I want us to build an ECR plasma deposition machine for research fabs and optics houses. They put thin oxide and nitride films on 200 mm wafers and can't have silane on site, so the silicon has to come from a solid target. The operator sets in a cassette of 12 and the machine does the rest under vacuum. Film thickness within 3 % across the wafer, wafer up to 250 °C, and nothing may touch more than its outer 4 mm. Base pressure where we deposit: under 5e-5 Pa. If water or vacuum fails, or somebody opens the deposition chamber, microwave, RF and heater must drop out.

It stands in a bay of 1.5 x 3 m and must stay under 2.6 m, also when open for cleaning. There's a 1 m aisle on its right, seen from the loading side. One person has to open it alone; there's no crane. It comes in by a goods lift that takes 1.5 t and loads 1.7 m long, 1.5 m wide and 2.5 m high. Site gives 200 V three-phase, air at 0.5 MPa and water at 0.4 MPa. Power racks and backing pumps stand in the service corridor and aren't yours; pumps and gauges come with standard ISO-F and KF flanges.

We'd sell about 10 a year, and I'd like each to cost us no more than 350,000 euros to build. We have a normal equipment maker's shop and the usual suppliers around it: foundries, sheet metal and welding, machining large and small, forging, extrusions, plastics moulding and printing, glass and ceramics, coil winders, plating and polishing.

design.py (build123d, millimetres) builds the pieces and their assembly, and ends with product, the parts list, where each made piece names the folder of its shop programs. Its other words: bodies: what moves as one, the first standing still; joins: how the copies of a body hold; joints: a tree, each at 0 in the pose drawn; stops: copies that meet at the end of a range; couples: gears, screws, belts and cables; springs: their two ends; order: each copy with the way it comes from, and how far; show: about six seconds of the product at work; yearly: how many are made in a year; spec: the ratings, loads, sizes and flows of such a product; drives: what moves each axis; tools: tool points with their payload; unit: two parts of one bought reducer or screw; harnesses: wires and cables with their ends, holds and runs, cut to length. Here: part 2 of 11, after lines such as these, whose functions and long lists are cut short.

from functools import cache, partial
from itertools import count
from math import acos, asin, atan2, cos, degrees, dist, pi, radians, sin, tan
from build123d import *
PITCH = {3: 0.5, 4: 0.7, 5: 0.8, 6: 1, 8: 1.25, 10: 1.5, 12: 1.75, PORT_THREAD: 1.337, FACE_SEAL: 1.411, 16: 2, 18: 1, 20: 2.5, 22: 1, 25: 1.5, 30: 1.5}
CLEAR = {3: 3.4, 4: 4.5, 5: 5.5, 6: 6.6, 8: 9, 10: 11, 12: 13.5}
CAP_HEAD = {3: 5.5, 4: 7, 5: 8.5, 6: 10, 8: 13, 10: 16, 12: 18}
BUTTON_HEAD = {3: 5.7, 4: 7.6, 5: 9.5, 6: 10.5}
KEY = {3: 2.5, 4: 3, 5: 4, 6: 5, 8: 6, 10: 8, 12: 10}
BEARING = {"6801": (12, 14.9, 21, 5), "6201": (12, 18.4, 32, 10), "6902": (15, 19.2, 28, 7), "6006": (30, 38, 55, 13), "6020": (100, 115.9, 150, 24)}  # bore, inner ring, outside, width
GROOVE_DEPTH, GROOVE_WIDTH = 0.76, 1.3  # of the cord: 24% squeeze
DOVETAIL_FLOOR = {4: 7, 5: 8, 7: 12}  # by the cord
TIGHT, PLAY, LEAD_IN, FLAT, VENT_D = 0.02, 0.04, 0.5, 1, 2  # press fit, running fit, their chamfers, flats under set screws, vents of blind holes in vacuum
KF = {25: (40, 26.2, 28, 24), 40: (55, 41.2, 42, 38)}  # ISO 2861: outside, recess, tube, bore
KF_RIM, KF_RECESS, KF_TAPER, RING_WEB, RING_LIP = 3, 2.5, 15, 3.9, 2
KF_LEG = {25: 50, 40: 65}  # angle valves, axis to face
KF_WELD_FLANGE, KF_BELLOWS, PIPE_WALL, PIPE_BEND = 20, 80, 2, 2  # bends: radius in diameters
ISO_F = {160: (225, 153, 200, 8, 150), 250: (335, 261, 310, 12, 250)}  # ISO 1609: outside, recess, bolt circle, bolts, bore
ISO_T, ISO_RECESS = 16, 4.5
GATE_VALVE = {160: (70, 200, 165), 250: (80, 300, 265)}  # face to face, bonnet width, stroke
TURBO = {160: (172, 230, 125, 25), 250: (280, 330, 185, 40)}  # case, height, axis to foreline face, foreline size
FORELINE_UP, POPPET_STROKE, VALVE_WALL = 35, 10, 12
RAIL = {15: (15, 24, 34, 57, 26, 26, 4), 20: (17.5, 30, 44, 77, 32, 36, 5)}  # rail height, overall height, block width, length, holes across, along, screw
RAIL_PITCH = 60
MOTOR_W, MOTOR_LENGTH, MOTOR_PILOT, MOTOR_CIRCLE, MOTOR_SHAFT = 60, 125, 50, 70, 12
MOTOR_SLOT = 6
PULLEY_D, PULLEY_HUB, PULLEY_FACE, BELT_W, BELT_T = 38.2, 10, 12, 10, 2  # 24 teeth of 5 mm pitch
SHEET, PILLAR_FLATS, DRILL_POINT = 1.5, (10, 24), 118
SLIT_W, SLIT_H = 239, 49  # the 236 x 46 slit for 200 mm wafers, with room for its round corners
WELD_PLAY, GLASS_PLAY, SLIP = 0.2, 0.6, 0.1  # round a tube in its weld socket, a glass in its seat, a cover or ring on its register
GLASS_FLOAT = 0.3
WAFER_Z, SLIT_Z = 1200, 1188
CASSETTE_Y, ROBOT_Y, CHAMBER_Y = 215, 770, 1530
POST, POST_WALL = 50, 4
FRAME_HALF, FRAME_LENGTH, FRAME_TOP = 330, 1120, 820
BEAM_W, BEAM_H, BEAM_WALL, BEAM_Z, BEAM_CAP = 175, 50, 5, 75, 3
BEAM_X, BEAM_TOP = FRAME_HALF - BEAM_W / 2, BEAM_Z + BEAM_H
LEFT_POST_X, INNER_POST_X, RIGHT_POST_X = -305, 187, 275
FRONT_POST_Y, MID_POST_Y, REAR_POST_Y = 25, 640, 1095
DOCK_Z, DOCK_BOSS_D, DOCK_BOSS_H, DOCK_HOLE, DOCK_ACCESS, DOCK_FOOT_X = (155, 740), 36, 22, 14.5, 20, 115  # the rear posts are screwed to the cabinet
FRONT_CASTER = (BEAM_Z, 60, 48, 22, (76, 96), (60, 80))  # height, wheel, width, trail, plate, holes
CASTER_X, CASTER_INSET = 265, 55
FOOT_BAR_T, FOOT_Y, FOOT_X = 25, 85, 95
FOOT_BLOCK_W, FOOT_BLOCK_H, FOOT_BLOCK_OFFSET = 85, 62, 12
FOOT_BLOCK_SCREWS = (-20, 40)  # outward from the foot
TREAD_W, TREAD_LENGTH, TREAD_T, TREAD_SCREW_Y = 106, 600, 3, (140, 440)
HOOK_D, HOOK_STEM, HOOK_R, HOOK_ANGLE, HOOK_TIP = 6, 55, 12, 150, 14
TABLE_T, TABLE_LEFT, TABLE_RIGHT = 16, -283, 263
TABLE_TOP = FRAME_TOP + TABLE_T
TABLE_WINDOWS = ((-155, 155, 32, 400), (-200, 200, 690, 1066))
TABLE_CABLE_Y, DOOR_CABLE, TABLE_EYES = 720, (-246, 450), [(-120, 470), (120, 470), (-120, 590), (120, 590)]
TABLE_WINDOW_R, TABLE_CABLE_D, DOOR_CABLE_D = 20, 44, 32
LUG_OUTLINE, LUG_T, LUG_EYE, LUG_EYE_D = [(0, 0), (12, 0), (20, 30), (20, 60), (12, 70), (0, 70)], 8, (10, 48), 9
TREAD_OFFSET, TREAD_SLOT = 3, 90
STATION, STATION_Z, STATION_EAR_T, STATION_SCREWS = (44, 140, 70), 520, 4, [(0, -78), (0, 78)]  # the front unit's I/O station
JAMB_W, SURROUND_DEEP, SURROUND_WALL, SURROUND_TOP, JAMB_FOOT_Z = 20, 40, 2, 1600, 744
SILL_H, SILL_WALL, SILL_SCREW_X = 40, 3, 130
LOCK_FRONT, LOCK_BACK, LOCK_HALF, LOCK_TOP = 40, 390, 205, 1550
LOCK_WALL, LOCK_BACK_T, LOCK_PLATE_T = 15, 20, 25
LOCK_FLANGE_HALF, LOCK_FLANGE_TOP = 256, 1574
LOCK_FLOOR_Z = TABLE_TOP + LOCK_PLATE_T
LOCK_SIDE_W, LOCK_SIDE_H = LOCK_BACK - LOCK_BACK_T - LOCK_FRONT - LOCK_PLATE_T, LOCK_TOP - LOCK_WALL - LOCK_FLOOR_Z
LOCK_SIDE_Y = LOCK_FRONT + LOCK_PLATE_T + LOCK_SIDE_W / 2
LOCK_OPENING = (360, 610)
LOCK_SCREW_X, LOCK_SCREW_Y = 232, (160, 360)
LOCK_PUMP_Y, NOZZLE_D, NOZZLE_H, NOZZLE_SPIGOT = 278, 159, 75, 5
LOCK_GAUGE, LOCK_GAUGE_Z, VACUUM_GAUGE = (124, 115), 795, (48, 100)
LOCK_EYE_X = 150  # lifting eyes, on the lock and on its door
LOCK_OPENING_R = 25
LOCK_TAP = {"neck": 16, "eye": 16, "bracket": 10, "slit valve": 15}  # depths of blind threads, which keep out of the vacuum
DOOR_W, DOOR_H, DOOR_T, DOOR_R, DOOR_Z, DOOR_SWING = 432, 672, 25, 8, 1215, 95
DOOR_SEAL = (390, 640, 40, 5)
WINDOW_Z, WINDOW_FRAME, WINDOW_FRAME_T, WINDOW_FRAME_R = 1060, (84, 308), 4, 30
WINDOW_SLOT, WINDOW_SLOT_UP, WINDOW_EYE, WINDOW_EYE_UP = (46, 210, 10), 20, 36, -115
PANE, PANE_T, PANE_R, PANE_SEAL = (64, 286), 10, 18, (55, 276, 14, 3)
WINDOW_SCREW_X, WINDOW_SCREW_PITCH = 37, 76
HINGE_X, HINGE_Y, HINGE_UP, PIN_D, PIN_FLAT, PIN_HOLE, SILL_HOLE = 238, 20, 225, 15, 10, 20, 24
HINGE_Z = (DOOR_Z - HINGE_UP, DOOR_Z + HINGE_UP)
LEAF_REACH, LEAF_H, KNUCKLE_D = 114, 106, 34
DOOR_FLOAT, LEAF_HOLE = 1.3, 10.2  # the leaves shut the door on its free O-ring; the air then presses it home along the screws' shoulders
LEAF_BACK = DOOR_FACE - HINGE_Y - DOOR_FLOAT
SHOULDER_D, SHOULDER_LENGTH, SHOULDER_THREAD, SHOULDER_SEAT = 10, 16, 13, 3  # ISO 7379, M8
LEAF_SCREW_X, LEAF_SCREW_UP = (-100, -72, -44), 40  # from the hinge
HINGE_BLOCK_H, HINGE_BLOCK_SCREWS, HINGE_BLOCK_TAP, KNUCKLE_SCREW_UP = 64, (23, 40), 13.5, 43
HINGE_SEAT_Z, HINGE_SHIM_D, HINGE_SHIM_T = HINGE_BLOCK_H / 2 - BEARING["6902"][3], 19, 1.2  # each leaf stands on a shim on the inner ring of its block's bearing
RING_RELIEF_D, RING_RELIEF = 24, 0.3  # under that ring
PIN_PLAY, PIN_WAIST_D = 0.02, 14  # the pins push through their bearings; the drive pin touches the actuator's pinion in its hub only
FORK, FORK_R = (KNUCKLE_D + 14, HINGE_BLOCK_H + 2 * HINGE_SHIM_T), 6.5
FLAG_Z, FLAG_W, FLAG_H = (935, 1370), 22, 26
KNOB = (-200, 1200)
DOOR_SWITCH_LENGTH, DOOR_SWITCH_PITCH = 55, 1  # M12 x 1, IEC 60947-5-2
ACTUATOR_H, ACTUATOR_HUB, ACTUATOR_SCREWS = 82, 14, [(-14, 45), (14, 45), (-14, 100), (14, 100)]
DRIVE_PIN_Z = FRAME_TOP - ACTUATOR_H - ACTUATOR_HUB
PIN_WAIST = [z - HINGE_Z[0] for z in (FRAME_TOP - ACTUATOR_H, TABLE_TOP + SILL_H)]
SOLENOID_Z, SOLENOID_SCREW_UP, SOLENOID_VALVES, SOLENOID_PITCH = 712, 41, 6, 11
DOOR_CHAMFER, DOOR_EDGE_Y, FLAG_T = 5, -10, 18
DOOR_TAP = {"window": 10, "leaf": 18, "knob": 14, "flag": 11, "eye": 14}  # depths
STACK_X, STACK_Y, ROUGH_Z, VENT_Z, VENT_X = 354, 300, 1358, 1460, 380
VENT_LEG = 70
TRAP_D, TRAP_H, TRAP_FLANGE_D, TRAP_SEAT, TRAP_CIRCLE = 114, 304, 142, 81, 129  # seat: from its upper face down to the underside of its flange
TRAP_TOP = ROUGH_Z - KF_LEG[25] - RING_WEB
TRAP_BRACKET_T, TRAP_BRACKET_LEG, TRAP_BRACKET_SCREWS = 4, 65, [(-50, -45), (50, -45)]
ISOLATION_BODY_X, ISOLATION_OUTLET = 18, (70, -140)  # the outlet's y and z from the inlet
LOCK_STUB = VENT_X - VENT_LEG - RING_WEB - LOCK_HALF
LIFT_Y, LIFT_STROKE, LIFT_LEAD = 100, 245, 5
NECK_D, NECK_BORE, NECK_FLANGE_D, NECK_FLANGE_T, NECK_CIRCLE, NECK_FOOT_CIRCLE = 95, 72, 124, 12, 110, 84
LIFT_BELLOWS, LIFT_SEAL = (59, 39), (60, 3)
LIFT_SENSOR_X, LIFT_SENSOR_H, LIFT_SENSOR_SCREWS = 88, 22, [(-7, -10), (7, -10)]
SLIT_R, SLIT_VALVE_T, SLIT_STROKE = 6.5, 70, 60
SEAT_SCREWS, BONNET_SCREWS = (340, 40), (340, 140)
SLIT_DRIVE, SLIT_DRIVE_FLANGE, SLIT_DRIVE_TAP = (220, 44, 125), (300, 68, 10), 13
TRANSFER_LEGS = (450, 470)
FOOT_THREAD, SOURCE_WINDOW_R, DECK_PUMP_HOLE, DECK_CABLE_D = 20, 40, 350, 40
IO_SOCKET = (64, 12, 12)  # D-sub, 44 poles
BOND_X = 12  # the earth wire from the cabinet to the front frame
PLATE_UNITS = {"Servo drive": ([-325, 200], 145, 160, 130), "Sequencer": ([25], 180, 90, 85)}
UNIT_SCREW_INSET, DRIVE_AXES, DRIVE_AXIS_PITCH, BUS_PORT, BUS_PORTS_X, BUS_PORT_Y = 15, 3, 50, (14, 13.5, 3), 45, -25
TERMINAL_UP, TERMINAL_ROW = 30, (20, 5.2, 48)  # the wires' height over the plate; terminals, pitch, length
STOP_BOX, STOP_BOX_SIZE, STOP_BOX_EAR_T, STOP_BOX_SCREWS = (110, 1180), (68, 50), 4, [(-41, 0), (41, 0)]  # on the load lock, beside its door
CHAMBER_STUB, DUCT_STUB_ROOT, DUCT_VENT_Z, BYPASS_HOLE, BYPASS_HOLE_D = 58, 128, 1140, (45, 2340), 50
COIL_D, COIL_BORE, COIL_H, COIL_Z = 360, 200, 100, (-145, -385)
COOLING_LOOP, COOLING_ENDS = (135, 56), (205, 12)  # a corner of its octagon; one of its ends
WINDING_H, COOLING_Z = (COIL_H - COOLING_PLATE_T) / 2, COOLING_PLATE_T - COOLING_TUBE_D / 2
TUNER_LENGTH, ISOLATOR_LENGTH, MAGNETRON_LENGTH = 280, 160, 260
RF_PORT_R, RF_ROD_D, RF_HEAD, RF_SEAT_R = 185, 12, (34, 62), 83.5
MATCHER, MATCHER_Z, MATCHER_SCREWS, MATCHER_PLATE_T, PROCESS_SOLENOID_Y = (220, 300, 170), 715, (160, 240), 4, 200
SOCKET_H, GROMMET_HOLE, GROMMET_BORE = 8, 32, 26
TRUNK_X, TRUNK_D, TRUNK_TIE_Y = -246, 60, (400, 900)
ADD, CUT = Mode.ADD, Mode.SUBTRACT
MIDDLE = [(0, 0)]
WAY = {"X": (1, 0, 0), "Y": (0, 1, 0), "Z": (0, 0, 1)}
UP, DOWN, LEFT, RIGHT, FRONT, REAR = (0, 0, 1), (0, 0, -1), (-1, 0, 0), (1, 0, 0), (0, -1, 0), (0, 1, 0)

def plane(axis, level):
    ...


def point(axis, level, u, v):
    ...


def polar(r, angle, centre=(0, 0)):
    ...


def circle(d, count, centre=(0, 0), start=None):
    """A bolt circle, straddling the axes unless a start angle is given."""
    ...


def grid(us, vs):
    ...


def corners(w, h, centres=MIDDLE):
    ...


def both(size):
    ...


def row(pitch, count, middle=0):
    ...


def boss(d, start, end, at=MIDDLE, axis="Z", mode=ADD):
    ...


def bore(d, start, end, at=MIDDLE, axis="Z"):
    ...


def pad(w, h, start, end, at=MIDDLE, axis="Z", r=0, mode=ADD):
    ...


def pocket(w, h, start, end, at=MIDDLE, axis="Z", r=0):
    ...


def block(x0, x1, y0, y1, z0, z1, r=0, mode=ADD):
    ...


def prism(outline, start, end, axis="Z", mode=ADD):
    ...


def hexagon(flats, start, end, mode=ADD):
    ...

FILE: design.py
def turned(*profile, mode=ADD):
    """Revolves a profile of (diameter, z) about the z axis."""
    with BuildSketch(Plane.XZ) as sketch:
        Polygon(*[(d / 2, z) for d, z in profile], align=None)
    revolve(sketch.sketch, Axis.Z, mode=mode)


def counterbore(d, face, through, at=MIDDLE, axis="Z", grip=None):
    """Clearance holes whose cap screw heads lie 0.5 under the face, or on so much metal."""
    deep = abs(through - face) - grip if grip else d + 0.5
    bore(CLEAR[d], face, through, at, axis)
    bore(CAP_HEAD[d] + 1, face, face + deep * (1 if through > face else -1), at, axis)


def cone(d, tip, place, mode):
    with Locations(place):
        Cone(d / 2, tip / 2, LEAD_IN, align=(Align.CENTER, Align.CENTER, Align.MIN), mode=mode)


def press_seat(d, face, floor, at=MIDDLE, tight=TIGHT):
    """A bore along z, with a lead-in, that grips a ring or pin of that size."""
    bore(d - tight, face, floor, at)
    for place in on("+Z" if floor > face else "-Z", face, at):
        cone(d - tight + 2 * LEAD_IN, d - tight, place, CUT)


def journal(d, start, end, at=(0, 0)):
    """Rises along z to a lead-in, and grips a bearing of that bore."""
    boss(d + TIGHT / 2, start, end - LEAD_IN, [at])
    cone(d + TIGHT / 2, d + TIGHT / 2 - 2 * LEAD_IN, Pos(*at, end - LEAD_IN), ADD)


def flat(d, start, end, turn=0):
    """For a set screw that comes from +y, on a shaft along z."""
    with Locations(Rot(0, 0, turn) * Pos(0, d - FLAT, (start + end) / 2)):
        Box(d, d, abs(end - start), mode=CUT)


def sockets(d, mouths):
    """Sockets or tube fittings, which stand out of a bought unit."""
    with Locations(*mouths):
        Cylinder(d / 2, SOCKET_H + 2, align=(Align.CENTER, Align.CENTER, Align.MAX))
        Cylinder(d / 2 - 1.5, 1.5, align=(Align.CENTER, Align.CENTER, Align.MAX), mode=CUT)


def groove(seal, face, into, at=MIDDLE, axis="Z"):
    """An O-ring groove; the air presses the ring against its inner wall. seal: (mean diameter, cord) or (width, height, corner radius, cord); into: +1 or -1 along the axis."""
    *size, cord = seal
    with BuildSketch(plane(axis, face)) as sketch:
        with Locations(*at):
            for grow, mode in (((2 * GROOVE_WIDTH - 1) * cord, ADD), (-cord, CUT)):
                if len(size) == 1:
                    Circle((size[0] + grow) / 2, mode=mode)
                else:
                    RectangleRounded(size[0] + grow, size[1] + grow, size[2] + grow / 2, mode=mode)
    extrude(sketch.sketch, into * GROOVE_DEPTH * cord, dir=WAY[axis], mode=CUT)


def dovetail_section(cord):
    """Of a 60 degree groove under z = 0, which keeps its ring when the joint opens; outward from the ring's middle."""
    deep, floor, shift = GROOVE_DEPTH * cord, DOVETAIL_FLOOR[cord] / 2, 0.08 * cord
    mouth = floor - deep * tan(radians(30))
    return [(shift - floor, -deep), (shift + floor, -deep), (shift + mouth, 0), (shift - mouth, 0)]


def dovetail(seal):
    """The room of an oblong dovetail groove, with the cutter's entry hole."""
    w, h, r, cord = seal
    with BuildPart(mode=Mode.PRIVATE) as room:
        with BuildSketch(mode=Mode.PRIVATE) as path:
            RectangleRounded(w, h, r)
        with BuildSketch(Plane.YZ):
            with Locations((h / 2, 0)):
                Polygon(*dovetail_section(cord), align=None)
        sweep(path=path.sketch.faces()[0].outer_wire())
        boss(2 * cord, -GROOVE_DEPTH * cord, 0, [(0, h / 2)])
    return room.part


def bend_radius(t):
    return t if t < 3 else 1.5 * t


def fold(line, start, end, axis="Z", t=SHEET):
    """Bent sheet: one face follows the line, and the metal lies to its left."""
    inner, outer = bend_radius(t), bend_radius(t) + t
    headings = [atan2(b[1] - a[1], b[0] - a[0]) for a, b in zip(line, line[1:])]
    turns = [0, *[(b - a + pi) % (2 * pi) - pi for a, b in zip(headings, headings[1:])], 0]
    other = [polar(t / cos(turn / 2), degrees(heading + turn / 2) + 90, p) for p, heading, turn in zip(line, [headings[0], *headings], turns)]
    with BuildSketch(plane(axis, start)) as sketch:
        Polygon(*line, *other[::-1], align=None)
        for p, q, turn in list(zip(line, other, turns))[1:-1]:
            for corner, r in ((p, outer if turn > 0 else inner), (q, inner if turn > 0 else outer)):
                fillet(sketch.vertices().sort_by_distance((*corner, 0))[0], r)
    extrude(sketch.sketch, end - start, dir=WAY[axis])


def box_tube(w, h, wall, start, end, axis="Z"):
    pad(w, h, start, end, axis=axis, r=1.5 * wall)
    pocket(w - 2 * wall, h - 2 * wall, start, end, axis=axis, r=wall / 2)


FACING = {"+Z": Rot(0, 0, 0), "-Z": Rot(180, 0, 0), "+X": Rot(0, 90, 0), "-X": Rot(0, -90, 0), "+Y": Rot(-90, 0, 0), "-Y": Rot(90, 0, 0)}


def on(face, level, at=MIDDLE):
    """Places on a face, each with its z axis pointing out of it."""
    return [Pos(*point(face[1], level, u, v)) * FACING[face] for u, v in at]


def within(frames, places):
    return [frame * place for frame in (frames if isinstance(frames, list) else [frames]) for place in places]


def spot(place, x=0, y=0, z=0):
    return [round(v, 3) for v in (place * Pos(x, y, z)).position]


def heading(place, way=UP):
    return [round(v, 6) + 0.0 for v in (place * Pos(*way)).position - place.position]


def mouths(face, level, at=MIDDLE):
    """Of sockets that stand on a face."""
    return within(on(face, level, at), [Pos(0, 0, SOCKET_H)])


# ======== Where cables and tubes meet the bought units ========
MOTOR_SOCKET = mouths("-Z", -MOTOR_LENGTH)
TURBO_SOCKET = {size: mouths("-X", -case / 2, [(0, FORELINE_UP - high)]) for size, (case, high, _, _) in TURBO.items()}
GATE_AIR = {size: mouths("-X", -31, grid(row(14, 2, 1.5 * stroke + 50), [-thick / 2])) for size, (thick, _, stroke) in GATE_VALVE.items()}
GATE_SWITCHES = {size: mouths("-X", -31, [(1.5 * stroke + 90, -thick / 2)]) for size, (thick, _, stroke) in GATE_VALVE.items()}
ANGLE_VALVE_AIR = {size: mouths("+Y", KF[size][3] / 2 + 15, [(0, KF[size][3] / 2 + 50)]) for size in KF}
VENT_AIR, VENT_INLET = mouths("-Y", -21, [(0, 32)]), on("+Y", 36)
DOOR_AIR, DOOR_SWITCHES = mouths("+Y", 115, grid(both(7), [-68])), mouths("+Y", 115, [(0, -40)])
SLIT_AIR, SLIT_SWITCHES = (mouths("+Y", SLIT_DRIVE[1] / 2, at) for at in (grid([0], row(14, 2, -55)), [(40, -55)]))
SOLENOID_OUTLETS = mouths("+Y", 18, grid(row(SOLENOID_PITCH, SOLENOID_VALVES), (19, 30)))
SOLENOID_INLET, SOLENOID_SOCKET = mouths("+Y", 18, [(SOLENOID_SCREW_UP, 6)]), mouths("+Y", 18, [(-SOLENOID_SCREW_UP, 6)])
ISOLATION_SOCKET = mouths("-Z", -166, [(75, -42)])
JACK_SOCKET = mouths("+Y", 44, [(190, 55)])
HOLDER_AIR, HOLDER_SWITCHES = mouths("-X", -32, grid(both(7), [14])), mouths("-X", -32, [(0, 45)])
LIFT_SENSOR_LEAD, SLIP_RING_SOCKET = on("+Y", 18, [(0, LIFT_SENSOR_H / 2)]), mouths("-X", -28, [(0, 40)])
DRIVE_FEED, *DRIVE_OUTPUTS = [place * Rot(0, 0, 90) for place in on("-Y", -80, [(0, TERMINAL_UP)]) + on("+Y", 80, grid(row(DRIVE_AXIS_PITCH, DRIVE_AXES), [90]))]
DRIVE_BUS, SEQUENCER_BUS = (on("+Z", PLATE_UNITS[name][3], grid(across, [BUS_PORT_Y])) for name, across in (("Servo drive", [0]), ("Sequencer", both(BUS_PORTS_X))))
SEQUENCER_STRIPS, SEQUENCER_SOCKET = on("-Y", -45, [(0, TERMINAL_UP)]) + on("+Y", 45, [(0, 45)]), on("+Y", 45, [(-40, 20)])
STATION_SOCKETS = [place * Rot(0, 0, 90) for place in on("+X", STATION[0] / 2, grid([0], (55, 25)))]
SEQUENCER_STATUS = on("-Y", -45, [(-10, 70)])
TURBO_WATER = mouths("+X", TURBO[250][0] / 2, grid(both(12), [FORELINE_UP - TURBO[250][1]]))
TUNER_SOCKET, ISOLATOR_WATER = mouths("+Z", 150, [(0, TUNER_LENGTH - 70)]), mouths("+X", 150, grid(row(24, 2, -ISOLATOR_LENGTH / 2), [0]))
MAGNETRON_SOCKET, MAGNETRON_WATER = mouths("+Z", 170, [(-30, 200)]), mouths("-Y", 50, grid([100], row(24, 2, 100)))
MATCHER_INPUT, MATCHER_SOCKET, MATCHER_OUTPUT = (mouths(face, side * MATCHER[1] / 2, [at]) for face, side, at in (("+Y", 1, (60, 130)), ("+Y", 1, (10, 130)), ("-Y", -1, (50, 120))))
RF_SOCKET, RF_WATER = mouths("-Z", -RF_HEAD[1]), mouths("-Y", -RF_HEAD[0] / 2, grid([0], row(18, 2, -42)))
COIL_LEADS, COIL_WATER = on("+X", COIL_D / 2, [(0, WINDING_H / 2)]), on("+X", COOLING_ENDS[0], grid(both(COOLING_ENDS[1]), [0]))
MFC_SOCKET, GAS_VALVE_AIR = mouths("+Z", 125, [(0, 20)]), mouths("+Z", 78)


def gauge_socket(d, length):
    return mouths("+Y", d / 2, [(0, 16 - length)])


# ======== Shapes that several pieces share ========
@cache
def ring(outside, inside, length):
    with BuildPart() as part:
        boss(outside, 0, length)
        bore(inside, 0, length)
    return part.part


@cache
def disc(d, length):
    with BuildPart() as part:
        boss(d, 0, length)
    return part.part


def square_tube(w, h, wall, length):
    with BuildPart() as part:
        box_tube(w, h, wall, 0, length)
    return part.part


def plate(w, h, t, r=0, holes=()):
    """holes: pairs of a diameter and its places."""
    with BuildPart() as part:
        pad(w, h, 0, t, r=r)
        for d, at in holes:
            bore(d, 0, t, at)
    return part.part


def pillar(d, length, thread):
    """A stud with a relief below z = 0, a tapped hole on top, and two spanner flats."""
    pitch = PITCH[thread]
    with BuildPart() as part:
        boss(d, 0, length)
        boss(thread - 1.5 * pitch, -2 * pitch, 0)
        boss(thread, -1.5 * thread, -2 * pitch)
        bore(thread, length - 2.5 * thread, length)
        pocket(4, d, *PILLAR_FLATS, grid(both(d / 2 + 1), [0]))
    return part.part


def bent_tube(d, wall, radius, way):
    with BuildPart() as part:
        with BuildLine() as path:
            FilletPolyline(*way, radius=radius)
        with BuildSketch(Plane(way[0], z_dir=Vector(way[1]) - Vector(way[0]))):
            Circle(d / 2)
            Circle(d / 2 - wall, mode=CUT)
        sweep(path=path.wire())
    return part.part


@cache
def kf_stub(size, length):
    """A KF flange with its face on z = 0 and its tube below."""
    outside, recess, tube, clear = KF[size]
    back = KF_RIM + (outside - tube) / 2 * tan(radians(KF_TAPER))
    with BuildPart() as part:
        turned((recess, 0), (outside, 0), (outside, -KF_RIM), (tube, -back), (tube, -length), (clear, -length), (clear, -KF_RECESS), (recess, -KF_RECESS))
    return part.part


def iso_bolts(size, centre=(0, 0)):
    return circle(*ISO_F[size][2:4], centre)


def motor_slots(thick, at=(0, 0)):
    """Along x, for a motor's pilot and screws."""
    for d, places in ((MOTOR_PILOT + SLIP, [at]), (CLEAR[5], circle(MOTOR_CIRCLE, 4, at))):
        pocket(d + MOTOR_SLOT, d, 0, thick, places, r=d / 2)


# ======== Standard and bought parts ========
@cache
def make_screw(standard, d, length):
    with BuildPart() as part:
        boss(d, -length, 0)
        if standard == "ISO4762":
            turned((0, 0), (CAP_HEAD[d], 0), (CAP_HEAD[d], 0.9 * d), (CAP_HEAD[d] - 0.2 * d, d), (0, d))
            hexagon(KEY[d], 0.45 * d, d, CUT)
        elif standard == "ISO7380":
            turned((0, 0), (BUTTON_HEAD[d], 0), (BUTTON_HEAD[d], 0.1 * d), (1.5 * d, 0.35 * d), (0.8 * d, 0.55 * d), (0, 0.55 * d))
            hexagon(0.6 * d, 0.2 * d, d, CUT)
        elif standard == "ISO4017":
            hexagon(1.6 * d, 0, 0.64 * d)
        elif standard == "ISO4026":
            hexagon(d / 2, -d / 2, 0, CUT)
    return part.part


def make_nut(d, flats, height):
    with BuildPart() as part:
        hexagon(flats, 0, height)
        bore(d, 0, height)
    return part.part


def make_o_ring(seal):
    *size, cord = seal
    with BuildPart() as part:
        if len(size) == 1:
            Torus(size[0] / 2, cord / 2)
        else:
            with BuildSketch(mode=Mode.PRIVATE) as path:
                RectangleRounded(*size)
            line = path.sketch.faces()[0].outer_wire()
            with BuildSketch(Plane(line @ 0, z_dir=line % 0)):
                Circle(cord / 2)
            sweep(path=line)
    return part.part


def make_centring_ring(lip, clear, outside):
    """With its O-ring, as squeezed between the flanges."""
    with BuildPart() as part:
        boss(lip, -RING_LIP, RING_WEB + RING_LIP)
        boss(outside, 0, RING_WEB)
        bore(clear, -RING_LIP, RING_WEB + RING_LIP)
    return part.part


def make_kf_clamp_half(size):
    outside, _, tube, _ = KF[size]
    root, mouth, rim, half = outside + 4, tube + 3, outside + 14, 9
    flank = [(d, RING_WEB / 2 + KF_RIM + (outside - d) / 2 * tan(radians(KF_TAPER))) for d in (mouth, root)]
    with BuildPart() as part:
        boss(rim, -half, half)
        pad(rim + 18, 16, -6, 6, r=3)
        bore(mouth, -half, half)
        turned(*flank, *[(d, -z) for d, z in flank[::-1]], mode=CUT)
        split(bisect_by=Plane.XZ, keep=Keep.BOTTOM)
        boss(9, 8, 18, [(rim / 2 + 4, 0)], "Y")
    return part.part


def make_angle_valve_body(size):
    """Origin where the ports' axes cross; one port below, one toward +x, the cylinder on top."""
    leg, clear = KF_LEG[size], KF[size][3]
    half = clear / 2 + VALVE_WALL
    with BuildPart() as part:
        pad(2 * half, 2 * half, -half, half + 6, r=5)
        boss(2 * half + 6, half + 6, half + 46)
        add([place * kf_stub(size, leg - half) for place in on("-Z", -leg) + on("+X", leg)])
        sockets(9, ANGLE_VALVE_AIR[size])
        bore(clear, -half, 0)
        bore(clear, 0, half, axis="X")
        bore(clear + 12, 6 - half, half - 6)
        bore(8.1, 0, half + 20)
        bore(clear + 16, half + 16, half + 22 + POPPET_STROKE)
    return part.part


def make_angle_valve_poppet(size):
    clear = KF[size][3]
    half = clear / 2 + 12
    with BuildPart() as part:
        boss(clear + 6, 6 - half, 11 - half)
        boss(8, 11 - half, half + 16)
        boss(clear + 15.9, half + 16, half + 22)
    return part.part


def make_gate_valve_body(size):
    """Upper face on z = 0; bonnet and cylinder toward +y."""
    outside, recess, _, _, clear = ISO_F[size]
    thick, wide, stroke = GATE_VALVE[size]
    bonnet, stem = 1.5 * stroke + 8, [(0, -thick / 2)]
    with BuildPart() as part:
        boss(outside, -thick, 0)
        pad(wide, thick - 24, 0, bonnet, stem, "Y", r=6)
        pad(wide + 10, thick - 6, bonnet - 14, bonnet, stem, "Y", r=6)
        boss(62, bonnet, bonnet + stroke + 18, stem, "Y")
        sockets(9, GATE_AIR[size] + GATE_SWITCHES[size])
        bore(clear, -thick, 0)
        pocket(stroke + 2, 2 * stroke + 2, -thick / 2 - 8, -thick / 2 + 8, [(0, stroke / 2)], r=stroke / 2 + 1)
        bore(12.1, stroke, bonnet + 2, stem, "Y")
        bore(50, bonnet + 2, bonnet + stroke + 12, stem, "Y")
        for face, into in ((0, -1), (-thick, 1)):
            bore(recess, face, face + into * ISO_RECESS)
            bore(10, face, face + into * 18, iso_bolts(size))
    return part.part


def make_gate_valve_gate(size):
    thick, _, stroke = GATE_VALVE[size]
    bonnet, stem = 1.5 * stroke + 8, [(0, -thick / 2)]
    with BuildPart() as part:
        boss(stroke, -thick / 2 - 7.9, -thick / 2 + 7.9)
        boss(12, 0, bonnet + 2, stem, "Y")
        boss(49.9, bonnet + 2, bonnet + 12, stem, "Y")
    return part.part


def make_turbo_pump(size):
    """Inlet face on z = 0; foreline toward +y."""
    outside, recess, _, _, clear = ISO_F[size]
    case, high, reach, foreline = TURBO[size]
    port = [(0, FORELINE_UP - high)]
    with BuildPart() as part:
        boss(outside, -ISO_T, 0)
        boss(case, -high, 0)
        for z in row(14, 6, -high / 2):
            boss(case + 8, z, z + 6)
        add(on("+Y", reach, port)[0] * kf_stub(foreline, reach - clear / 2))
        sockets(23, TURBO_SOCKET[size])
        if size == 250:
            sockets(12, TURBO_WATER)
        bore(recess, -ISO_RECESS, 0)
        turned((clear, 0), (clear, 12 - high), (clear / 2, 12 - high), (clear / 2, -25), (0, -20), (0, 0), mode=CUT)
        bore(KF[foreline][3], clear / 3, reach - KF_RECESS, port, "Y")
        bore(CLEAR[10], -ISO_T, 0, iso_bolts(size))
    return part.part


def make_motor_case():
    """Mounting face on z = 0, the shaft above it."""
    with BuildPart() as part:
        pad(MOTOR_W, MOTOR_W, 22 - MOTOR_LENGTH, 0, r=5)
        boss(MOTOR_W - 4, -MOTOR_LENGTH, 22 - MOTOR_LENGTH)
        sockets(17, MOTOR_SOCKET)
        boss(MOTOR_PILOT - 0.05, 0, 3)
        bore(MOTOR_SHAFT + 0.1, -30, 3)
        bore(5, -12, 0, circle(MOTOR_CIRCLE, 4))
    return part.part


def make_motor_shaft(length):
    with BuildPart() as part:
        boss(MOTOR_SHAFT, -30, length)
        flat(MOTOR_SHAFT, 8, length)
    return part.part


def make_timing_pulley(d, shaft):
    """Drawn at its pitch diameter, hub below."""
    top = PULLEY_HUB + PULLEY_FACE + 2
    with BuildPart() as part:
        boss(shaft + 16, 0, PULLEY_HUB)
        boss(d, PULLEY_HUB, top)
        for z in (PULLEY_HUB, top - 1):
            boss(d + 6, z, z + 1)
        bore(shaft, 0, top)
        bore(4, 0, d, [(0, PULLEY_HUB / 2)], "Y")
    return part.part


def make_belt(first, second, centres, wide=BELT_W, thick=BELT_T):
    """Round a wheel at the origin and one along +x."""
    wrap = degrees(acos((first - second) / 2 / centres))
    with BuildPart() as part:
        with BuildSketch():
            for grow, mode in ((thick, ADD), (0, CUT)):
                a, b, far = first / 2 + grow, second / 2 + grow, (centres, 0)
                with BuildLine():
                    ThreePointArc(polar(a, wrap), (-a, 0), polar(a, -wrap))
                    Line(polar(a, -wrap), polar(b, -wrap, far))
                    ThreePointArc(polar(b, -wrap, far), (centres + b, 0), polar(b, wrap, far))
                    Line(polar(b, wrap, far), polar(a, wrap))
                make_face(mode=mode)
        extrude(amount=wide)
    return part.part


def rail_holes(length):
    return grid([0], row(RAIL_PITCH, int((length - 20) // RAIL_PITCH) + 1))


def make_guide_rail(size, length):
    """Lying on z = 0, along y."""
    high, screw = RAIL[size][0], RAIL[size][6]
    with BuildPart() as part:
        pad(size, length, 0, high)
        pocket(4, length, high - 8, high - 4, grid(both(size / 2), [0]))
        counterbore(screw, high, 0, rail_holes(length))
    return part.part


def make_guide_block(size):
    high, overall, wide, length, across, along, screw = RAIL[size]
    with BuildPart() as part:
        pad(wide, length, 4, overall)
        pocket(size + 0.1, length, 0, high + 0.05)
        pad(3.9, length, high - 7.95, high - 4.05, grid(both(size / 2), [0]))
        bore(screw, overall - 7, overall, corners(across, along))
    return part.part


def make_buffer(d, length):
    with BuildPart() as part:
        boss(d, 0, length)
        boss(6, -10, 0)
    return part.part


def make_caster_fork(size):
    """Plate under z = 0; the wheel trails toward -y."""
    high, wheel, wide, trail, top, holes = size
    axle = wheel / 2 - high
    with BuildPart() as part:
        pad(*top, -4, 0, r=6)
        boss(wide + 4, -10, -4)
        prism([(18, -10), (-18, -10), (-trail - 12, axle), (-trail - 8, axle - 10), (-trail + 10, axle - 10)], -wide / 2 - 6, wide / 2 + 6, "X")
        pocket(wide + 2, 2 * wheel, -high, -13)
        boss(10, -wide / 2 - 9, wide / 2 + 9, [(-trail, axle)], "X")
        bore(CLEAR[6], -4, 0, corners(*holes))
    return part.part


def make_caster_wheel(size):
    high, wheel, wide, trail, _, _ = size
    with BuildPart() as part:
        boss(wheel, -wide / 2, wide / 2, [(-trail, wheel / 2 - high)], "X")
        fillet(part.edges().filter_by(GeomType.CIRCLE), 12)
        bore(10.1, -wide, wide, [(-trail, wheel / 2 - high)], "X")
    return part.part


def make_levelling_foot(thread, high):
    with BuildPart() as part:
        turned((0, 0), (60, 0), (60, 8), (thread + 8, 26), (0, 26))
        hexagon(thread + 4, 26, 34)
        boss(thread, 34, high)
    return part.part


def make_unit(w, h, deep, holes):
    """A cased unit on z = 0, with tapped M5 holes in its back."""
    with BuildPart() as part:
        pad(w, h, 0, deep, r=3)
        bore(5, 0, 12, holes)
    return part.part


# ======== Front frame ========
def base_beam(tread):
    """Centred on its length, underside on z = 0, the casters toward +x."""
    half = FRAME_LENGTH / 2
    with BuildPart() as part:
        with BuildSketch(Plane.XZ):
            with Locations((0, BEAM_H / 2)):
                RectangleRounded(BEAM_W, BEAM_H, 1.5 * BEAM_WALL)
                RectangleRounded(BEAM_W - 2 * BEAM_WALL, BEAM_H - 2 * BEAM_WALL, BEAM_WALL / 2, mode=CUT)
        extrude(amount=half - BEAM_CAP, both=True)
        bore(6, 0, BEAM_WALL, corners(*FRONT_CASTER[5], grid([CASTER_X - BEAM_X], both(half - CASTER_INSET))))
        if tread:
            bore(8, BEAM_H - BEAM_WALL, BEAM_H, [(CASTER_X - BEAM_X, y - half) for y in TREAD_SCREW_Y])
            bore(8, BEAM_H - BEAM_WALL, BEAM_H, [(place.position.X - BEAM_X, place.position.Y - half) for place in pipe_clamp_screws(25)])
    return part.part


def make_left_beam():
    with BuildPart() as part:
        add(base_beam(tread=False))
        tie_holes("Left beam")
    return part.part


def make_right_beam():
    return base_beam(tread=True)


def make_beam_cap():
    return plate(BEAM_W, BEAM_H, BEAM_CAP, 1.5 * BEAM_WALL)


def make_base_tie():
    """Tapped for an earth screw; two levelling feet pass through the rear one."""
    length = 2 * BEAM_X - BEAM_W
    with BuildPart() as part:
        box_tube(POST, POST, POST_WALL, 0, length)
        bore(6, -POST, 0, [(0, length / 2 + BOND_X)], "X")
        bore(FOOT_THREAD + 2, -POST, POST, grid([0], row(2 * DOCK_FOOT_X, 2, length / 2)), "X")
        tie_holes("Base tie")
    return part.part


def make_foot_bar():
    return plate(2 * BEAM_X - BEAM_W, POST, FOOT_BAR_T, holes=[(8, [(side * (FOOT_X + x), 0) for side in both(1) for x in FOOT_BLOCK_SCREWS])])


def make_foot_block():
    with BuildPart() as part:
        pad(FOOT_BLOCK_W, POST, 0, FOOT_BLOCK_H, [(FOOT_BLOCK_OFFSET, 0)], r=3)
        bore(16, 0, FOOT_BLOCK_H)
        counterbore(8, 0, FOOT_BLOCK_H, grid(FOOT_BLOCK_SCREWS, [0]))
    return part.part


def make_frame_post():
    return square_tube(POST, POST, POST_WALL, FRAME_TOP - BEAM_TOP)


def make_rear_post():
    docks = [(0, z - BEAM_TOP) for z in DOCK_Z]
    with BuildPart() as part:
        add(make_frame_post())
        bore(DOCK_HOLE, 0, POST, docks, "Y")
        bore(DOCK_ACCESS, -POST, 0, docks, "Y")
        tie_holes("Rear post")
    return part.part


def solenoid_post():
    box_tube(POST, POST, POST_WALL, 0, FRAME_TOP - BEAM_TOP)
    bore(5, 0, POST, grid([0], row(2 * SOLENOID_SCREW_UP, 2, SOLENOID_Z - BEAM_TOP)), "X")


def make_valve_post():
    with BuildPart() as part:
        solenoid_post()
        tie_holes("Valve post")
    return part.part


def make_station_post():
    with BuildPart() as part:
        solenoid_post()
        bore(5, -POST, 0, [(x, STATION_Z - BEAM_TOP + z) for x, z in STATION_SCREWS], "Y")
        tie_holes("Station post")
    return part.part


def make_io_station():
    """Gathers the sensors and solenoids of load lock and transfer chamber, a socket for each."""
    wide, high, deep = STATION
    with BuildPart() as part:
        pad(wide, high + 30, 0, STATION_EAR_T, r=4)
        pad(wide, high, 0, deep, r=2)
        with Locations(*STATION_SOCKETS):
            Box(*IO_SOCKET, mode=CUT)
        bore(CLEAR[5], 0, STATION_EAR_T, STATION_SCREWS)
    return part.part


def make_short_rail():
    with BuildPart() as part:
        box_tube(POST, POST, POST_WALL, 0, -LEFT_POST_X - INNER_POST_X - POST)
        tie_holes("Short rail")
    return part.part


def make_front_side_rail():
    return square_tube(POST, POST, POST_WALL, MID_POST_Y - FRONT_POST_Y - POST)


def make_rear_side_rail():
    return square_tube(POST, POST, POST_WALL, REAR_POST_Y - MID_POST_Y - POST)


def make_cross_rail():
    with BuildPart() as part:
        box_tube(POST, POST, POST_WALL, LEFT_POST_X + POST / 2, RIGHT_POST_X - POST / 2, "X")
        bore(8, 0, POST, grid(both(INNER_POST_X), [0]))
    return part.part


def make_lashing_lug():
    with BuildPart() as part:
        prism(LUG_OUTLINE, 0, LUG_T)
        bore(LUG_EYE_D, 0, LUG_T, [LUG_EYE])
    return part.part


def make_cable_hook():
    with BuildPart() as part:
        with BuildLine(Plane.XZ):
            stem = Line((0, 0), (0, HOOK_STEM))
            bend = JernArc(stem @ 1, stem % 1, HOOK_R, -HOOK_ANGLE)
            Line(bend @ 1, bend @ 1 + (bend % 1) * HOOK_TIP)
        with BuildSketch():
            Circle(HOOK_D / 2)
        sweep()
    return part.part


def make_tread_plate():
    with BuildPart() as part:
        pad(TREAD_W, TREAD_LENGTH, 0, TREAD_T, [(TREAD_OFFSET, BEAM_CAP + TREAD_LENGTH / 2)], r=3)
        pocket(CLEAR[8], TREAD_SLOT, 0, TREAD_T, grid([0], TREAD_SCREW_Y), r=CLEAR[8] / 2)
    return part.part


def make_table():
    with BuildPart() as part:
        block(TABLE_LEFT, TABLE_RIGHT, 0, FRAME_LENGTH, 0, TABLE_T)
        for window in TABLE_WINDOWS:
            block(*window, 0, TABLE_T, r=TABLE_WINDOW_R, mode=CUT)
        bore(CLEAR[8], 0, TABLE_T, grid(both(INNER_POST_X), (MID_POST_Y, REAR_POST_Y)))
        bore(10, 0, TABLE_T, grid(both(LOCK_SCREW_X), LOCK_SCREW_Y) + TABLE_EYES)
        bore(CLEAR[12], 0, TABLE_T, corners(*TRANSFER_LEGS, [(0, ROBOT_Y)]))
        bore(CLEAR[5], 0, TABLE_T, grid(both(SILL_SCREW_X), [SURROUND_DEEP / 2]))
        bore(PIN_HOLE, 0, TABLE_T, [(HINGE_X, HINGE_Y)])
        bore(TABLE_CABLE_D, 0, TABLE_T, [(TRUNK_X, TABLE_CABLE_Y)])
        bore(DOOR_CABLE_D, 0, TABLE_T, [DOOR_CABLE])
        tie_holes("Table", TABLE_T)
        counterbore(6, TABLE_T, 0, [(HINGE_X + x, HINGE_Y + y) for x, y in ACTUATOR_SCREWS])
    return part.part


def make_sill():
    with BuildPart() as part:
        box_tube(SURROUND_DEEP, SILL_H, SILL_WALL, *both(TABLE_RIGHT), "X")
        bore(5, -SILL_H, 0, grid(both(SILL_SCREW_X), [0]))
        bore(SILL_HOLE, -SILL_H, SILL_H, [(HINGE_X, 0)])
    return part.part


def make_left_jamb():
    return square_tube(JAMB_W, SURROUND_DEEP, SURROUND_WALL, SURROUND_TOP - JAMB_W - TABLE_TOP)


def make_right_jamb():
    return square_tube(JAMB_W, SURROUND_DEEP, SURROUND_WALL, SURROUND_TOP - JAMB_W - JAMB_FOOT_Z)


def make_header():
    return square_tube(JAMB_W, SURROUND_DEEP, SURROUND_WALL, -2 * TABLE_LEFT)


# ======== Load lock: plates welded from the inside ========
def make_lock_floor():
    with BuildPart() as part:
        block(*both(LOCK_FLANGE_HALF), LOCK_FRONT, LOCK_BACK, 0, LOCK_PLATE_T)
        bore(CLEAR[10], 0, LOCK_PLATE_T, grid(both(LOCK_SCREW_X), LOCK_SCREW_Y))
        bore(ISO_F[160][4], 0, LOCK_PLATE_T, [(0, LOCK_PUMP_Y)])
        bore(NOZZLE_D + WELD_PLAY, 0, NOZZLE_SPIGOT, [(0, LOCK_PUMP_Y)])
        bore(LIFT_BELLOWS[1], 0, LOCK_PLATE_T, [(0, LIFT_Y)])
        bore(6, 0, LOCK_TAP["neck"], circle(NECK_CIRCLE, 4, (0, LIFT_Y)))
        bore(KF[25][3], 0, LOCK_PLATE_T, [LOCK_GAUGE])
        bore(KF[25][2] + WELD_PLAY, 0, LOCK_GAUGE_Z + CHAMBER_STUB - TABLE_TOP, [LOCK_GAUGE])
    return part.part


def make_lock_flange():
    """Origin in the middle of the door's seat."""
    with BuildPart() as part:
        block(*both(LOCK_FLANGE_HALF), 0, LOCK_PLATE_T, LOCK_FLOOR_Z - DOOR_Z, LOCK_FLANGE_TOP - DOOR_Z)
        pocket(*LOCK_OPENING, 0, LOCK_PLATE_T, axis="Y", r=LOCK_OPENING_R)
        add(FACING["-Y"] * dovetail(DOOR_SEAL), mode=CUT)
        bore(CLEAR[6], 0, LOCK_PLATE_T, corners(*HINGE_BLOCK_SCREWS, grid([HINGE_X], both(HINGE_UP))), "Y")
        bore(12, 0, LOCK_PLATE_T, [(-(DOOR_W + FLAG_W) / 2, z - DOOR_Z) for z in FLAG_Z], "Y")
        bore(10, LOCK_FLANGE_TOP - DOOR_Z - LOCK_TAP["eye"], LOCK_FLANGE_TOP - DOOR_Z, grid(both(LOCK_EYE_X), [LOCK_PLATE_T / 2]))
    return part.part


def make_lock_left_wall():
    """Its outer face on z = 0, x downward."""
    y, z = STOP_BOX
    with BuildPart() as part:
        pad(LOCK_SIDE_H, LOCK_SIDE_W, 0, LOCK_WALL)
        bore(5, 0, LOCK_TAP["bracket"], [(LOCK_FLOOR_Z + LOCK_SIDE_H / 2 - z - u, y + v - LOCK_SIDE_Y) for u, v in STOP_BOX_SCREWS])
    return part.part


def make_lock_right_wall():
    """Origin in the middle of its lower outer edge."""
    y = STACK_Y - LOCK_SIDE_Y
    with BuildPart() as part:
        block(-LOCK_WALL, 0, *both(LOCK_SIDE_W / 2), 0, LOCK_SIDE_H)
        bore(KF[25][3], -LOCK_WALL, 0, [(y, VENT_Z - LOCK_FLOOR_Z)], "X")
        bore(KF[25][2] + WELD_PLAY, -LOCK_WALL, 0, [(y, ROUGH_Z - LOCK_FLOOR_Z)], "X")
        bore(6, -LOCK_TAP["bracket"], 0, [(y + u, TRAP_TOP - TRAP_SEAT + v - LOCK_FLOOR_Z) for u, v in TRAP_BRACKET_SCREWS], "X")
    return part.part


def make_lock_back():
    """Origin in the middle of the slit, on the outer face."""
    with BuildPart() as part:
        block(*both(LOCK_HALF), -LOCK_BACK_T, 0, LOCK_FLOOR_Z - SLIT_Z, LOCK_TOP - LOCK_WALL - SLIT_Z)
        pocket(SLIT_W, SLIT_H, -LOCK_BACK_T, 0, axis="Y", r=SLIT_R)
        bore(8, -LOCK_TAP["slit valve"], 0, corners(*SEAT_SCREWS), "Y")
    return part.part


def make_lock_roof():
    return plate(2 * LOCK_HALF, LOCK_SIDE_W + LOCK_BACK_T, LOCK_WALL)


def make_lock_nozzle():
    """ISO-F 160 flange, face on z = 0."""
    outside, recess, _, _, clear = ISO_F[160]
    top = NOZZLE_H + NOZZLE_SPIGOT
    with BuildPart() as part:
        turned((recess, 0), (outside, 0), (outside, ISO_T), (NOZZLE_D, ISO_T), (NOZZLE_D, top), (clear, top), (clear, ISO_RECESS), (recess, ISO_RECESS))
        bore(CLEAR[10], 0, ISO_T, iso_bolts(160))
    return part.part


def make_lock_stub():
    return kf_stub(25, LOCK_STUB)


# ======== Door ========
def window_screws(z=0):
    return grid(both(WINDOW_SCREW_X), row(WINDOW_SCREW_PITCH, 4, z))


def window_openings(start, end, z, axis):
    pocket(*WINDOW_SLOT[:2], start, end, [(0, z + WINDOW_SLOT_UP)], axis, r=WINDOW_SLOT[2])
    bore(WINDOW_EYE, start, end, [(0, z + WINDOW_EYE_UP)], axis)

def make_door():
    """Origin in the middle of its sealing face."""
    z = WINDOW_Z - DOOR_Z
    with BuildPart() as part:
        pad(DOOR_W, DOOR_H, -DOOR_T, 0, axis="Y", r=DOOR_R)
        chamfer(part.faces().sort_by(Axis.Y)[0].edges(), DOOR_CHAMFER)
        window_openings(-DOOR_T, 0, z, "Y")
        pocket(PANE[0] + 1, PANE[1] + 1, -DOOR_T, PANE_T + 2 * GLASS_FLOAT - DOOR_T, [(0, z)], "Y", r=PANE_R)
        groove(PANE_SEAL, PANE_T + GLASS_FLOAT - DOOR_T, 1, [(0, z)], "Y")
        bore(3, -DOOR_T, DOOR_TAP["window"] - DOOR_T, window_screws(z), "Y")
        for d, deep in ((8, DOOR_TAP["leaf"]), (SHOULDER_D, SHOULDER_SEAT)):
            bore(d, -DOOR_T, deep - DOOR_T, [(HINGE_X + x, hinge + up) for x in LEAF_SCREW_X for hinge in both(HINGE_UP) for up in both(LEAF_SCREW_UP)], "Y")
        bore(6, -DOOR_T, DOOR_TAP["knob"] - DOOR_T, [(KNOB[0], KNOB[1] - DOOR_Z)], "Y")
        bore(4, -DOOR_W / 2, DOOR_TAP["flag"] - DOOR_W / 2, [(DOOR_EDGE_Y, flag - DOOR_Z + up) for flag in FLAG_Z for up in both(FLAG_H / 4)], "X")
        bore(8, DOOR_H / 2 - DOOR_TAP["eye"], DOOR_H / 2, grid(both(LOCK_EYE_X), [DOOR_EDGE_Y]))
    return part.part


def make_door_pane():
    return plate(*PANE, PANE_T, PANE_R)


def make_window_frame():
    with BuildPart() as part:
        pad(*WINDOW_FRAME, 0, WINDOW_FRAME_T, r=WINDOW_FRAME_R)
        window_openings(0, WINDOW_FRAME_T, 0, "Z")
        groove(PANE_SEAL, -GLASS_FLOAT, 1)
        bore(CLEAR[3], 0, WINDOW_FRAME_T, window_screws())
    return part.part


def make_hinge_leaf():
    """Origin on the hinge's axis; a fork round the hinge block."""
    with BuildPart() as part:
        block(-LEAF_REACH, 0, -KNUCKLE_D / 2, LEAF_BACK, *both(LEAF_H / 2))
        boss(KNUCKLE_D, *both(LEAF_H / 2))
        block(-KNUCKLE_D / 2, 0, LEAF_BACK, 0, *both(LEAF_H / 2))
        pocket(*FORK, *both(KNUCKLE_D), axis="Y", r=FORK_R)
        bore(PIN_D, *both(LEAF_H / 2))
        bore(LEAF_HOLE, -KNUCKLE_D / 2, LEAF_BACK, grid(LEAF_SCREW_X, both(LEAF_SCREW_UP)), "Y")
        bore(6, -KNUCKLE_D, 0, grid([0], both(KNUCKLE_SCREW_UP)), "Y")
    return part.part


def make_shoulder_screw():
    """Its shoulder stands on z = 0."""
    top = SHOULDER_LENGTH + 7
    with BuildPart() as part:
        boss(8, -SHOULDER_THREAD, 0)
        boss(SHOULDER_D - PLAY, 0, SHOULDER_LENGTH)
        turned((0, SHOULDER_LENGTH), (16, SHOULDER_LENGTH), (16, top - 1), (14, top), (0, top))
        hexagon(5, top - 4, top, CUT)
    return part.part


def make_hinge_block():
    back = LOCK_FRONT - HINGE_Y
    with BuildPart() as part:
        boss(KNUCKLE_D, *both(HINGE_BLOCK_H / 2))
        block(*both(KNUCKLE_D / 2), 0, back, *both(HINGE_BLOCK_H / 2))
        bore(PIN_D + 1, *both(HINGE_BLOCK_H / 2))
        bore(RING_RELIEF_D, HINGE_SEAT_Z - RING_RELIEF, HINGE_SEAT_Z)
        press_seat(BEARING["6902"][2], HINGE_BLOCK_H / 2, HINGE_SEAT_Z)
        bore(6, back - HINGE_BLOCK_TAP, back, corners(*HINGE_BLOCK_SCREWS), "Y")
    return part.part


def hinge_pin(bottom, flats):
    """With a flat under each set screw."""
    with BuildPart() as part:
        with BuildSketch(Plane((0, 0, bottom), x_dir=FRONT)):
            Circle((PIN_D - PIN_PLAY) / 2)
        extrude(amount=LEAF_H / 2 + 2 - bottom)
        chamfer(part.edges().filter_by(GeomType.CIRCLE), 1)
        for z in flats:
            flat(PIN_D, *row(PIN_FLAT, 2, z), 180)
    return part.part


def make_hinge_pin():
    return hinge_pin(-LEAF_H / 2 - 2, both(KNUCKLE_SCREW_UP))


def drive_pin_flats():
    return [*both(KNUCKLE_SCREW_UP), DRIVE_PIN_Z + ACTUATOR_HUB / 2 - HINGE_Z[0]]


def make_drive_pin():
    """Its waist stands clear in the hollow pinion, so that the actuator gives torque and carries none of the door."""
    low, high = PIN_WAIST
    with BuildPart() as part:
        add(hinge_pin(DRIVE_PIN_Z - HINGE_Z[0], drive_pin_flats()))
        turned((PIN_D, low), (PIN_WAIST_D, low + 2), (PIN_WAIST_D, high - 2), (PIN_D, high), mode=CUT)
    return part.part


def make_door_flag():
    with BuildPart() as part:
        pad(FLAG_H, FLAG_T, 0, FLAG_W, r=3)
        counterbore(4, FLAG_W, 0, grid(both(FLAG_H / 4), [0]))
    return part.part


def make_door_switch():
    """With its lock nut, behind the flange."""
    with BuildPart() as part:
        boss(12, 0, DOOR_SWITCH_LENGTH)
        hexagon(17, LOCK_PLATE_T, LOCK_PLATE_T + 4)
    return part.part


def make_door_knob():
    with BuildPart() as part:
        turned((0, -10), (6, -10), (6, 0), (12, 0), (12, 10), (22, 15), (22, 22), (18, 25), (0, 25))
    return part.part


def make_door_actuator_case():
    with BuildPart() as part:
        block(-23, 23, -HINGE_Y, 115, -ACTUATOR_H, 0, r=3)
        sockets(9, DOOR_AIR + DOOR_SWITCHES)
        bore(30.1, -ACTUATOR_H, 0)
        bore(36.1, -60, -20)
        bore(6, -14, 0, ACTUATOR_SCREWS)
    return part.part


def make_door_actuator_pinion():
    with BuildPart() as part:
        boss(30, -ACTUATOR_H - ACTUATOR_HUB, -2)
        boss(36, -59.95, -20.05)
        bore(PIN_D, -ACTUATOR_H - ACTUATOR_HUB, 0)
        bore(6, -15, 0, [(0, -ACTUATOR_H - ACTUATOR_HUB / 2)], "Y")
    return part.part


def make_solenoid_block():
    with BuildPart() as part:
        pad(2 * SOLENOID_SCREW_UP + 18, 36, 0, 12)
        pad(SOLENOID_PITCH - 1, 36, 12, 36, grid(row(SOLENOID_PITCH, SOLENOID_VALVES), [0]))
        sockets(9, SOLENOID_OUTLETS)
        sockets(11, SOLENOID_INLET + SOLENOID_SOCKET)
        bore(CLEAR[5], 0, 12, grid(both(SOLENOID_SCREW_UP), [0]))
    return part.part


# ======== Roughing line and gauges ========
def kf_head(d, length, neck):
    """KF25 face on z = 0, the head below it."""
    turned((0, -length), (d - 6, -length), (d, 3 - length), (d, -neck - 3), (d - 6, -neck), (0, -neck))
    add(kf_stub(25, neck))


def make_gauge(d, length, neck=20):
    with BuildPart() as part:
        kf_head(d, length, neck)
        sockets(12, gauge_socket(d, length))
    return part.part


def make_vent_valve():
    with BuildPart() as part:
        pad(34, 34, -16, 16, r=3)
        turned((0, 16), (28, 16), (28, 22), (42, 22), (42, 58), (30, 66), (0, 66))
        add(on("-X", -VENT_LEG)[0] * kf_stub(25, VENT_LEG - 17))
        boss(14, 17, 36, axis="Y")
        sockets(9, VENT_AIR)
        bore(4.6, -17, 2, axis="X")
        bore(4.6, -2, 36, axis="Y")
    return part.part


def make_foreline_trap():
    """Upper KF25 face on z = 0."""
    with BuildPart() as part:
        turned((0, -16), (84, -16), (84, -52), (TRAP_FLANGE_D - 30, -62), (TRAP_FLANGE_D, -62), (TRAP_FLANGE_D, -TRAP_SEAT), (TRAP_D, -TRAP_SEAT),
               (TRAP_D, -236), (TRAP_D - 12, -243), (50, -243), (50, 18 - TRAP_H), (0, 18 - TRAP_H))
        add([place * kf_stub(25, 20) for place in on("+Z", 0) + on("-Z", -TRAP_H)])
        bore(KF[25][3], KF_RECESS - TRAP_H, -KF_RECESS)
        bore(TRAP_D - 6, -232, -TRAP_SEAT)
        bore(5, -TRAP_SEAT, 12 - TRAP_SEAT, circle(TRAP_CIRCLE, 4))
    return part.part


def make_trap_bracket():
    """Origin on the trap's axis, in its seat."""
    wall, half = LOCK_HALF - STACK_X, TRAP_FLANGE_D / 2
    with BuildPart() as part:
        fold([(0, 0), (wall, 0), (wall, -TRAP_BRACKET_LEG)], -half, half, "Y", TRAP_BRACKET_T)
        boss(TRAP_FLANGE_D, -TRAP_BRACKET_T, 0)
        bore(TRAP_D + 1, -TRAP_BRACKET_T, 0)
        bore(CLEAR[5], -TRAP_BRACKET_T, 0, circle(TRAP_CIRCLE, 4))
        bore(CLEAR[6], wall, wall + TRAP_BRACKET_T, TRAP_BRACKET_SCREWS, "X")
    return part.part


def make_isolation_valve():
    """Inlet face on z = 0; the outlet points toward +y."""
    body, outlet = [(ISOLATION_BODY_X, 0)], [(ISOLATION_BODY_X, ISOLATION_OUTLET[1])]
    with BuildPart() as part:
        boss(84, -108, -30, body)
        fillet(part.edges().filter_by(GeomType.CIRCLE).sort_by(Axis.Z)[-1], 30)
        boss(94, -122, -108, body)
        boss(84, -182, -122, body)
        boss(44, -60, -16)
        add([kf_stub(25, 20), on("+Y", ISOLATION_OUTLET[0], outlet)[0] * kf_stub(25, 35)])
        bore(KF[25][3], -70, -KF_RECESS)
        bore(70, -170, -65, body)
        bore(KF[25][3], 0, 60, outlet, "Y")
    return part.part


def make_isolation_valve_coil():
    with BuildPart() as part:
        block(36, 96, -62, -20, -166, -124, r=6)
        sockets(12, ISOLATION_SOCKET)
        bore(84, -182, -122, [(ISOLATION_BODY_X, 0)])
    return part.part


# ======== Forelines: each ends in a KF flange, for the hose of its dry pump. ========
def make_kf_tee():
    """The run along z, the branch toward +x."""
    leg, (_, _, tube, clear) = KF_LEG[25], KF[25]
    with BuildPart() as part:
        boss(tube, *both(leg - KF_WELD_FLANGE))
        boss(tube - 1, 0, leg - KF_WELD_FLANGE, axis="X")
        add([place * kf_stub(25, KF_WELD_FLANGE) for place in on("+Z", leg) + on("-Z", -leg) + on("+X", leg)])
        bore(clear, *both(leg))
        bore(clear - 1, 0, leg, axis="X")
    return part.part


def make_kf25_weld_flange():
    return kf_stub(25, KF_WELD_FLANGE)


def make_kf40_weld_flange():
    return kf_stub(40, KF_WELD_FLANGE)


def make_bellows_flange(size):
    """A KF flange on z = 0, a formed bellows below it, and a cuff to weld on."""
    _, _, tube, clear = KF[size]
    with BuildPart() as part:
        add(kf_stub(size, KF_BELLOWS))
        with Locations(*[(0, 0, z) for z in row(5, 10, -KF_BELLOWS / 2 - 3)]):
            add(ring(1.3 * tube, clear, 2.5))
    return part.part


def vacuum_pipe(size, way):
    return bent_tube(KF[size][2], PIPE_WALL, PIPE_BEND * KF[size][2], way)


def foreline_way(name):
    """Down from the face that it is clamped to, then along +x."""
    _, port, level, run, _ = FORELINE_PIPES[name]
    drop = level - port.position.Z
    return [(0, 0, -RING_WEB - KF_BELLOWS), (0, 0, drop), (run - KF_WELD_FLANGE, 0, drop)]


def make_lock_foreline():
    return vacuum_pipe(25, foreline_way("Lock foreline"))


def make_transfer_foreline():
    return vacuum_pipe(25, foreline_way("Transfer foreline"))
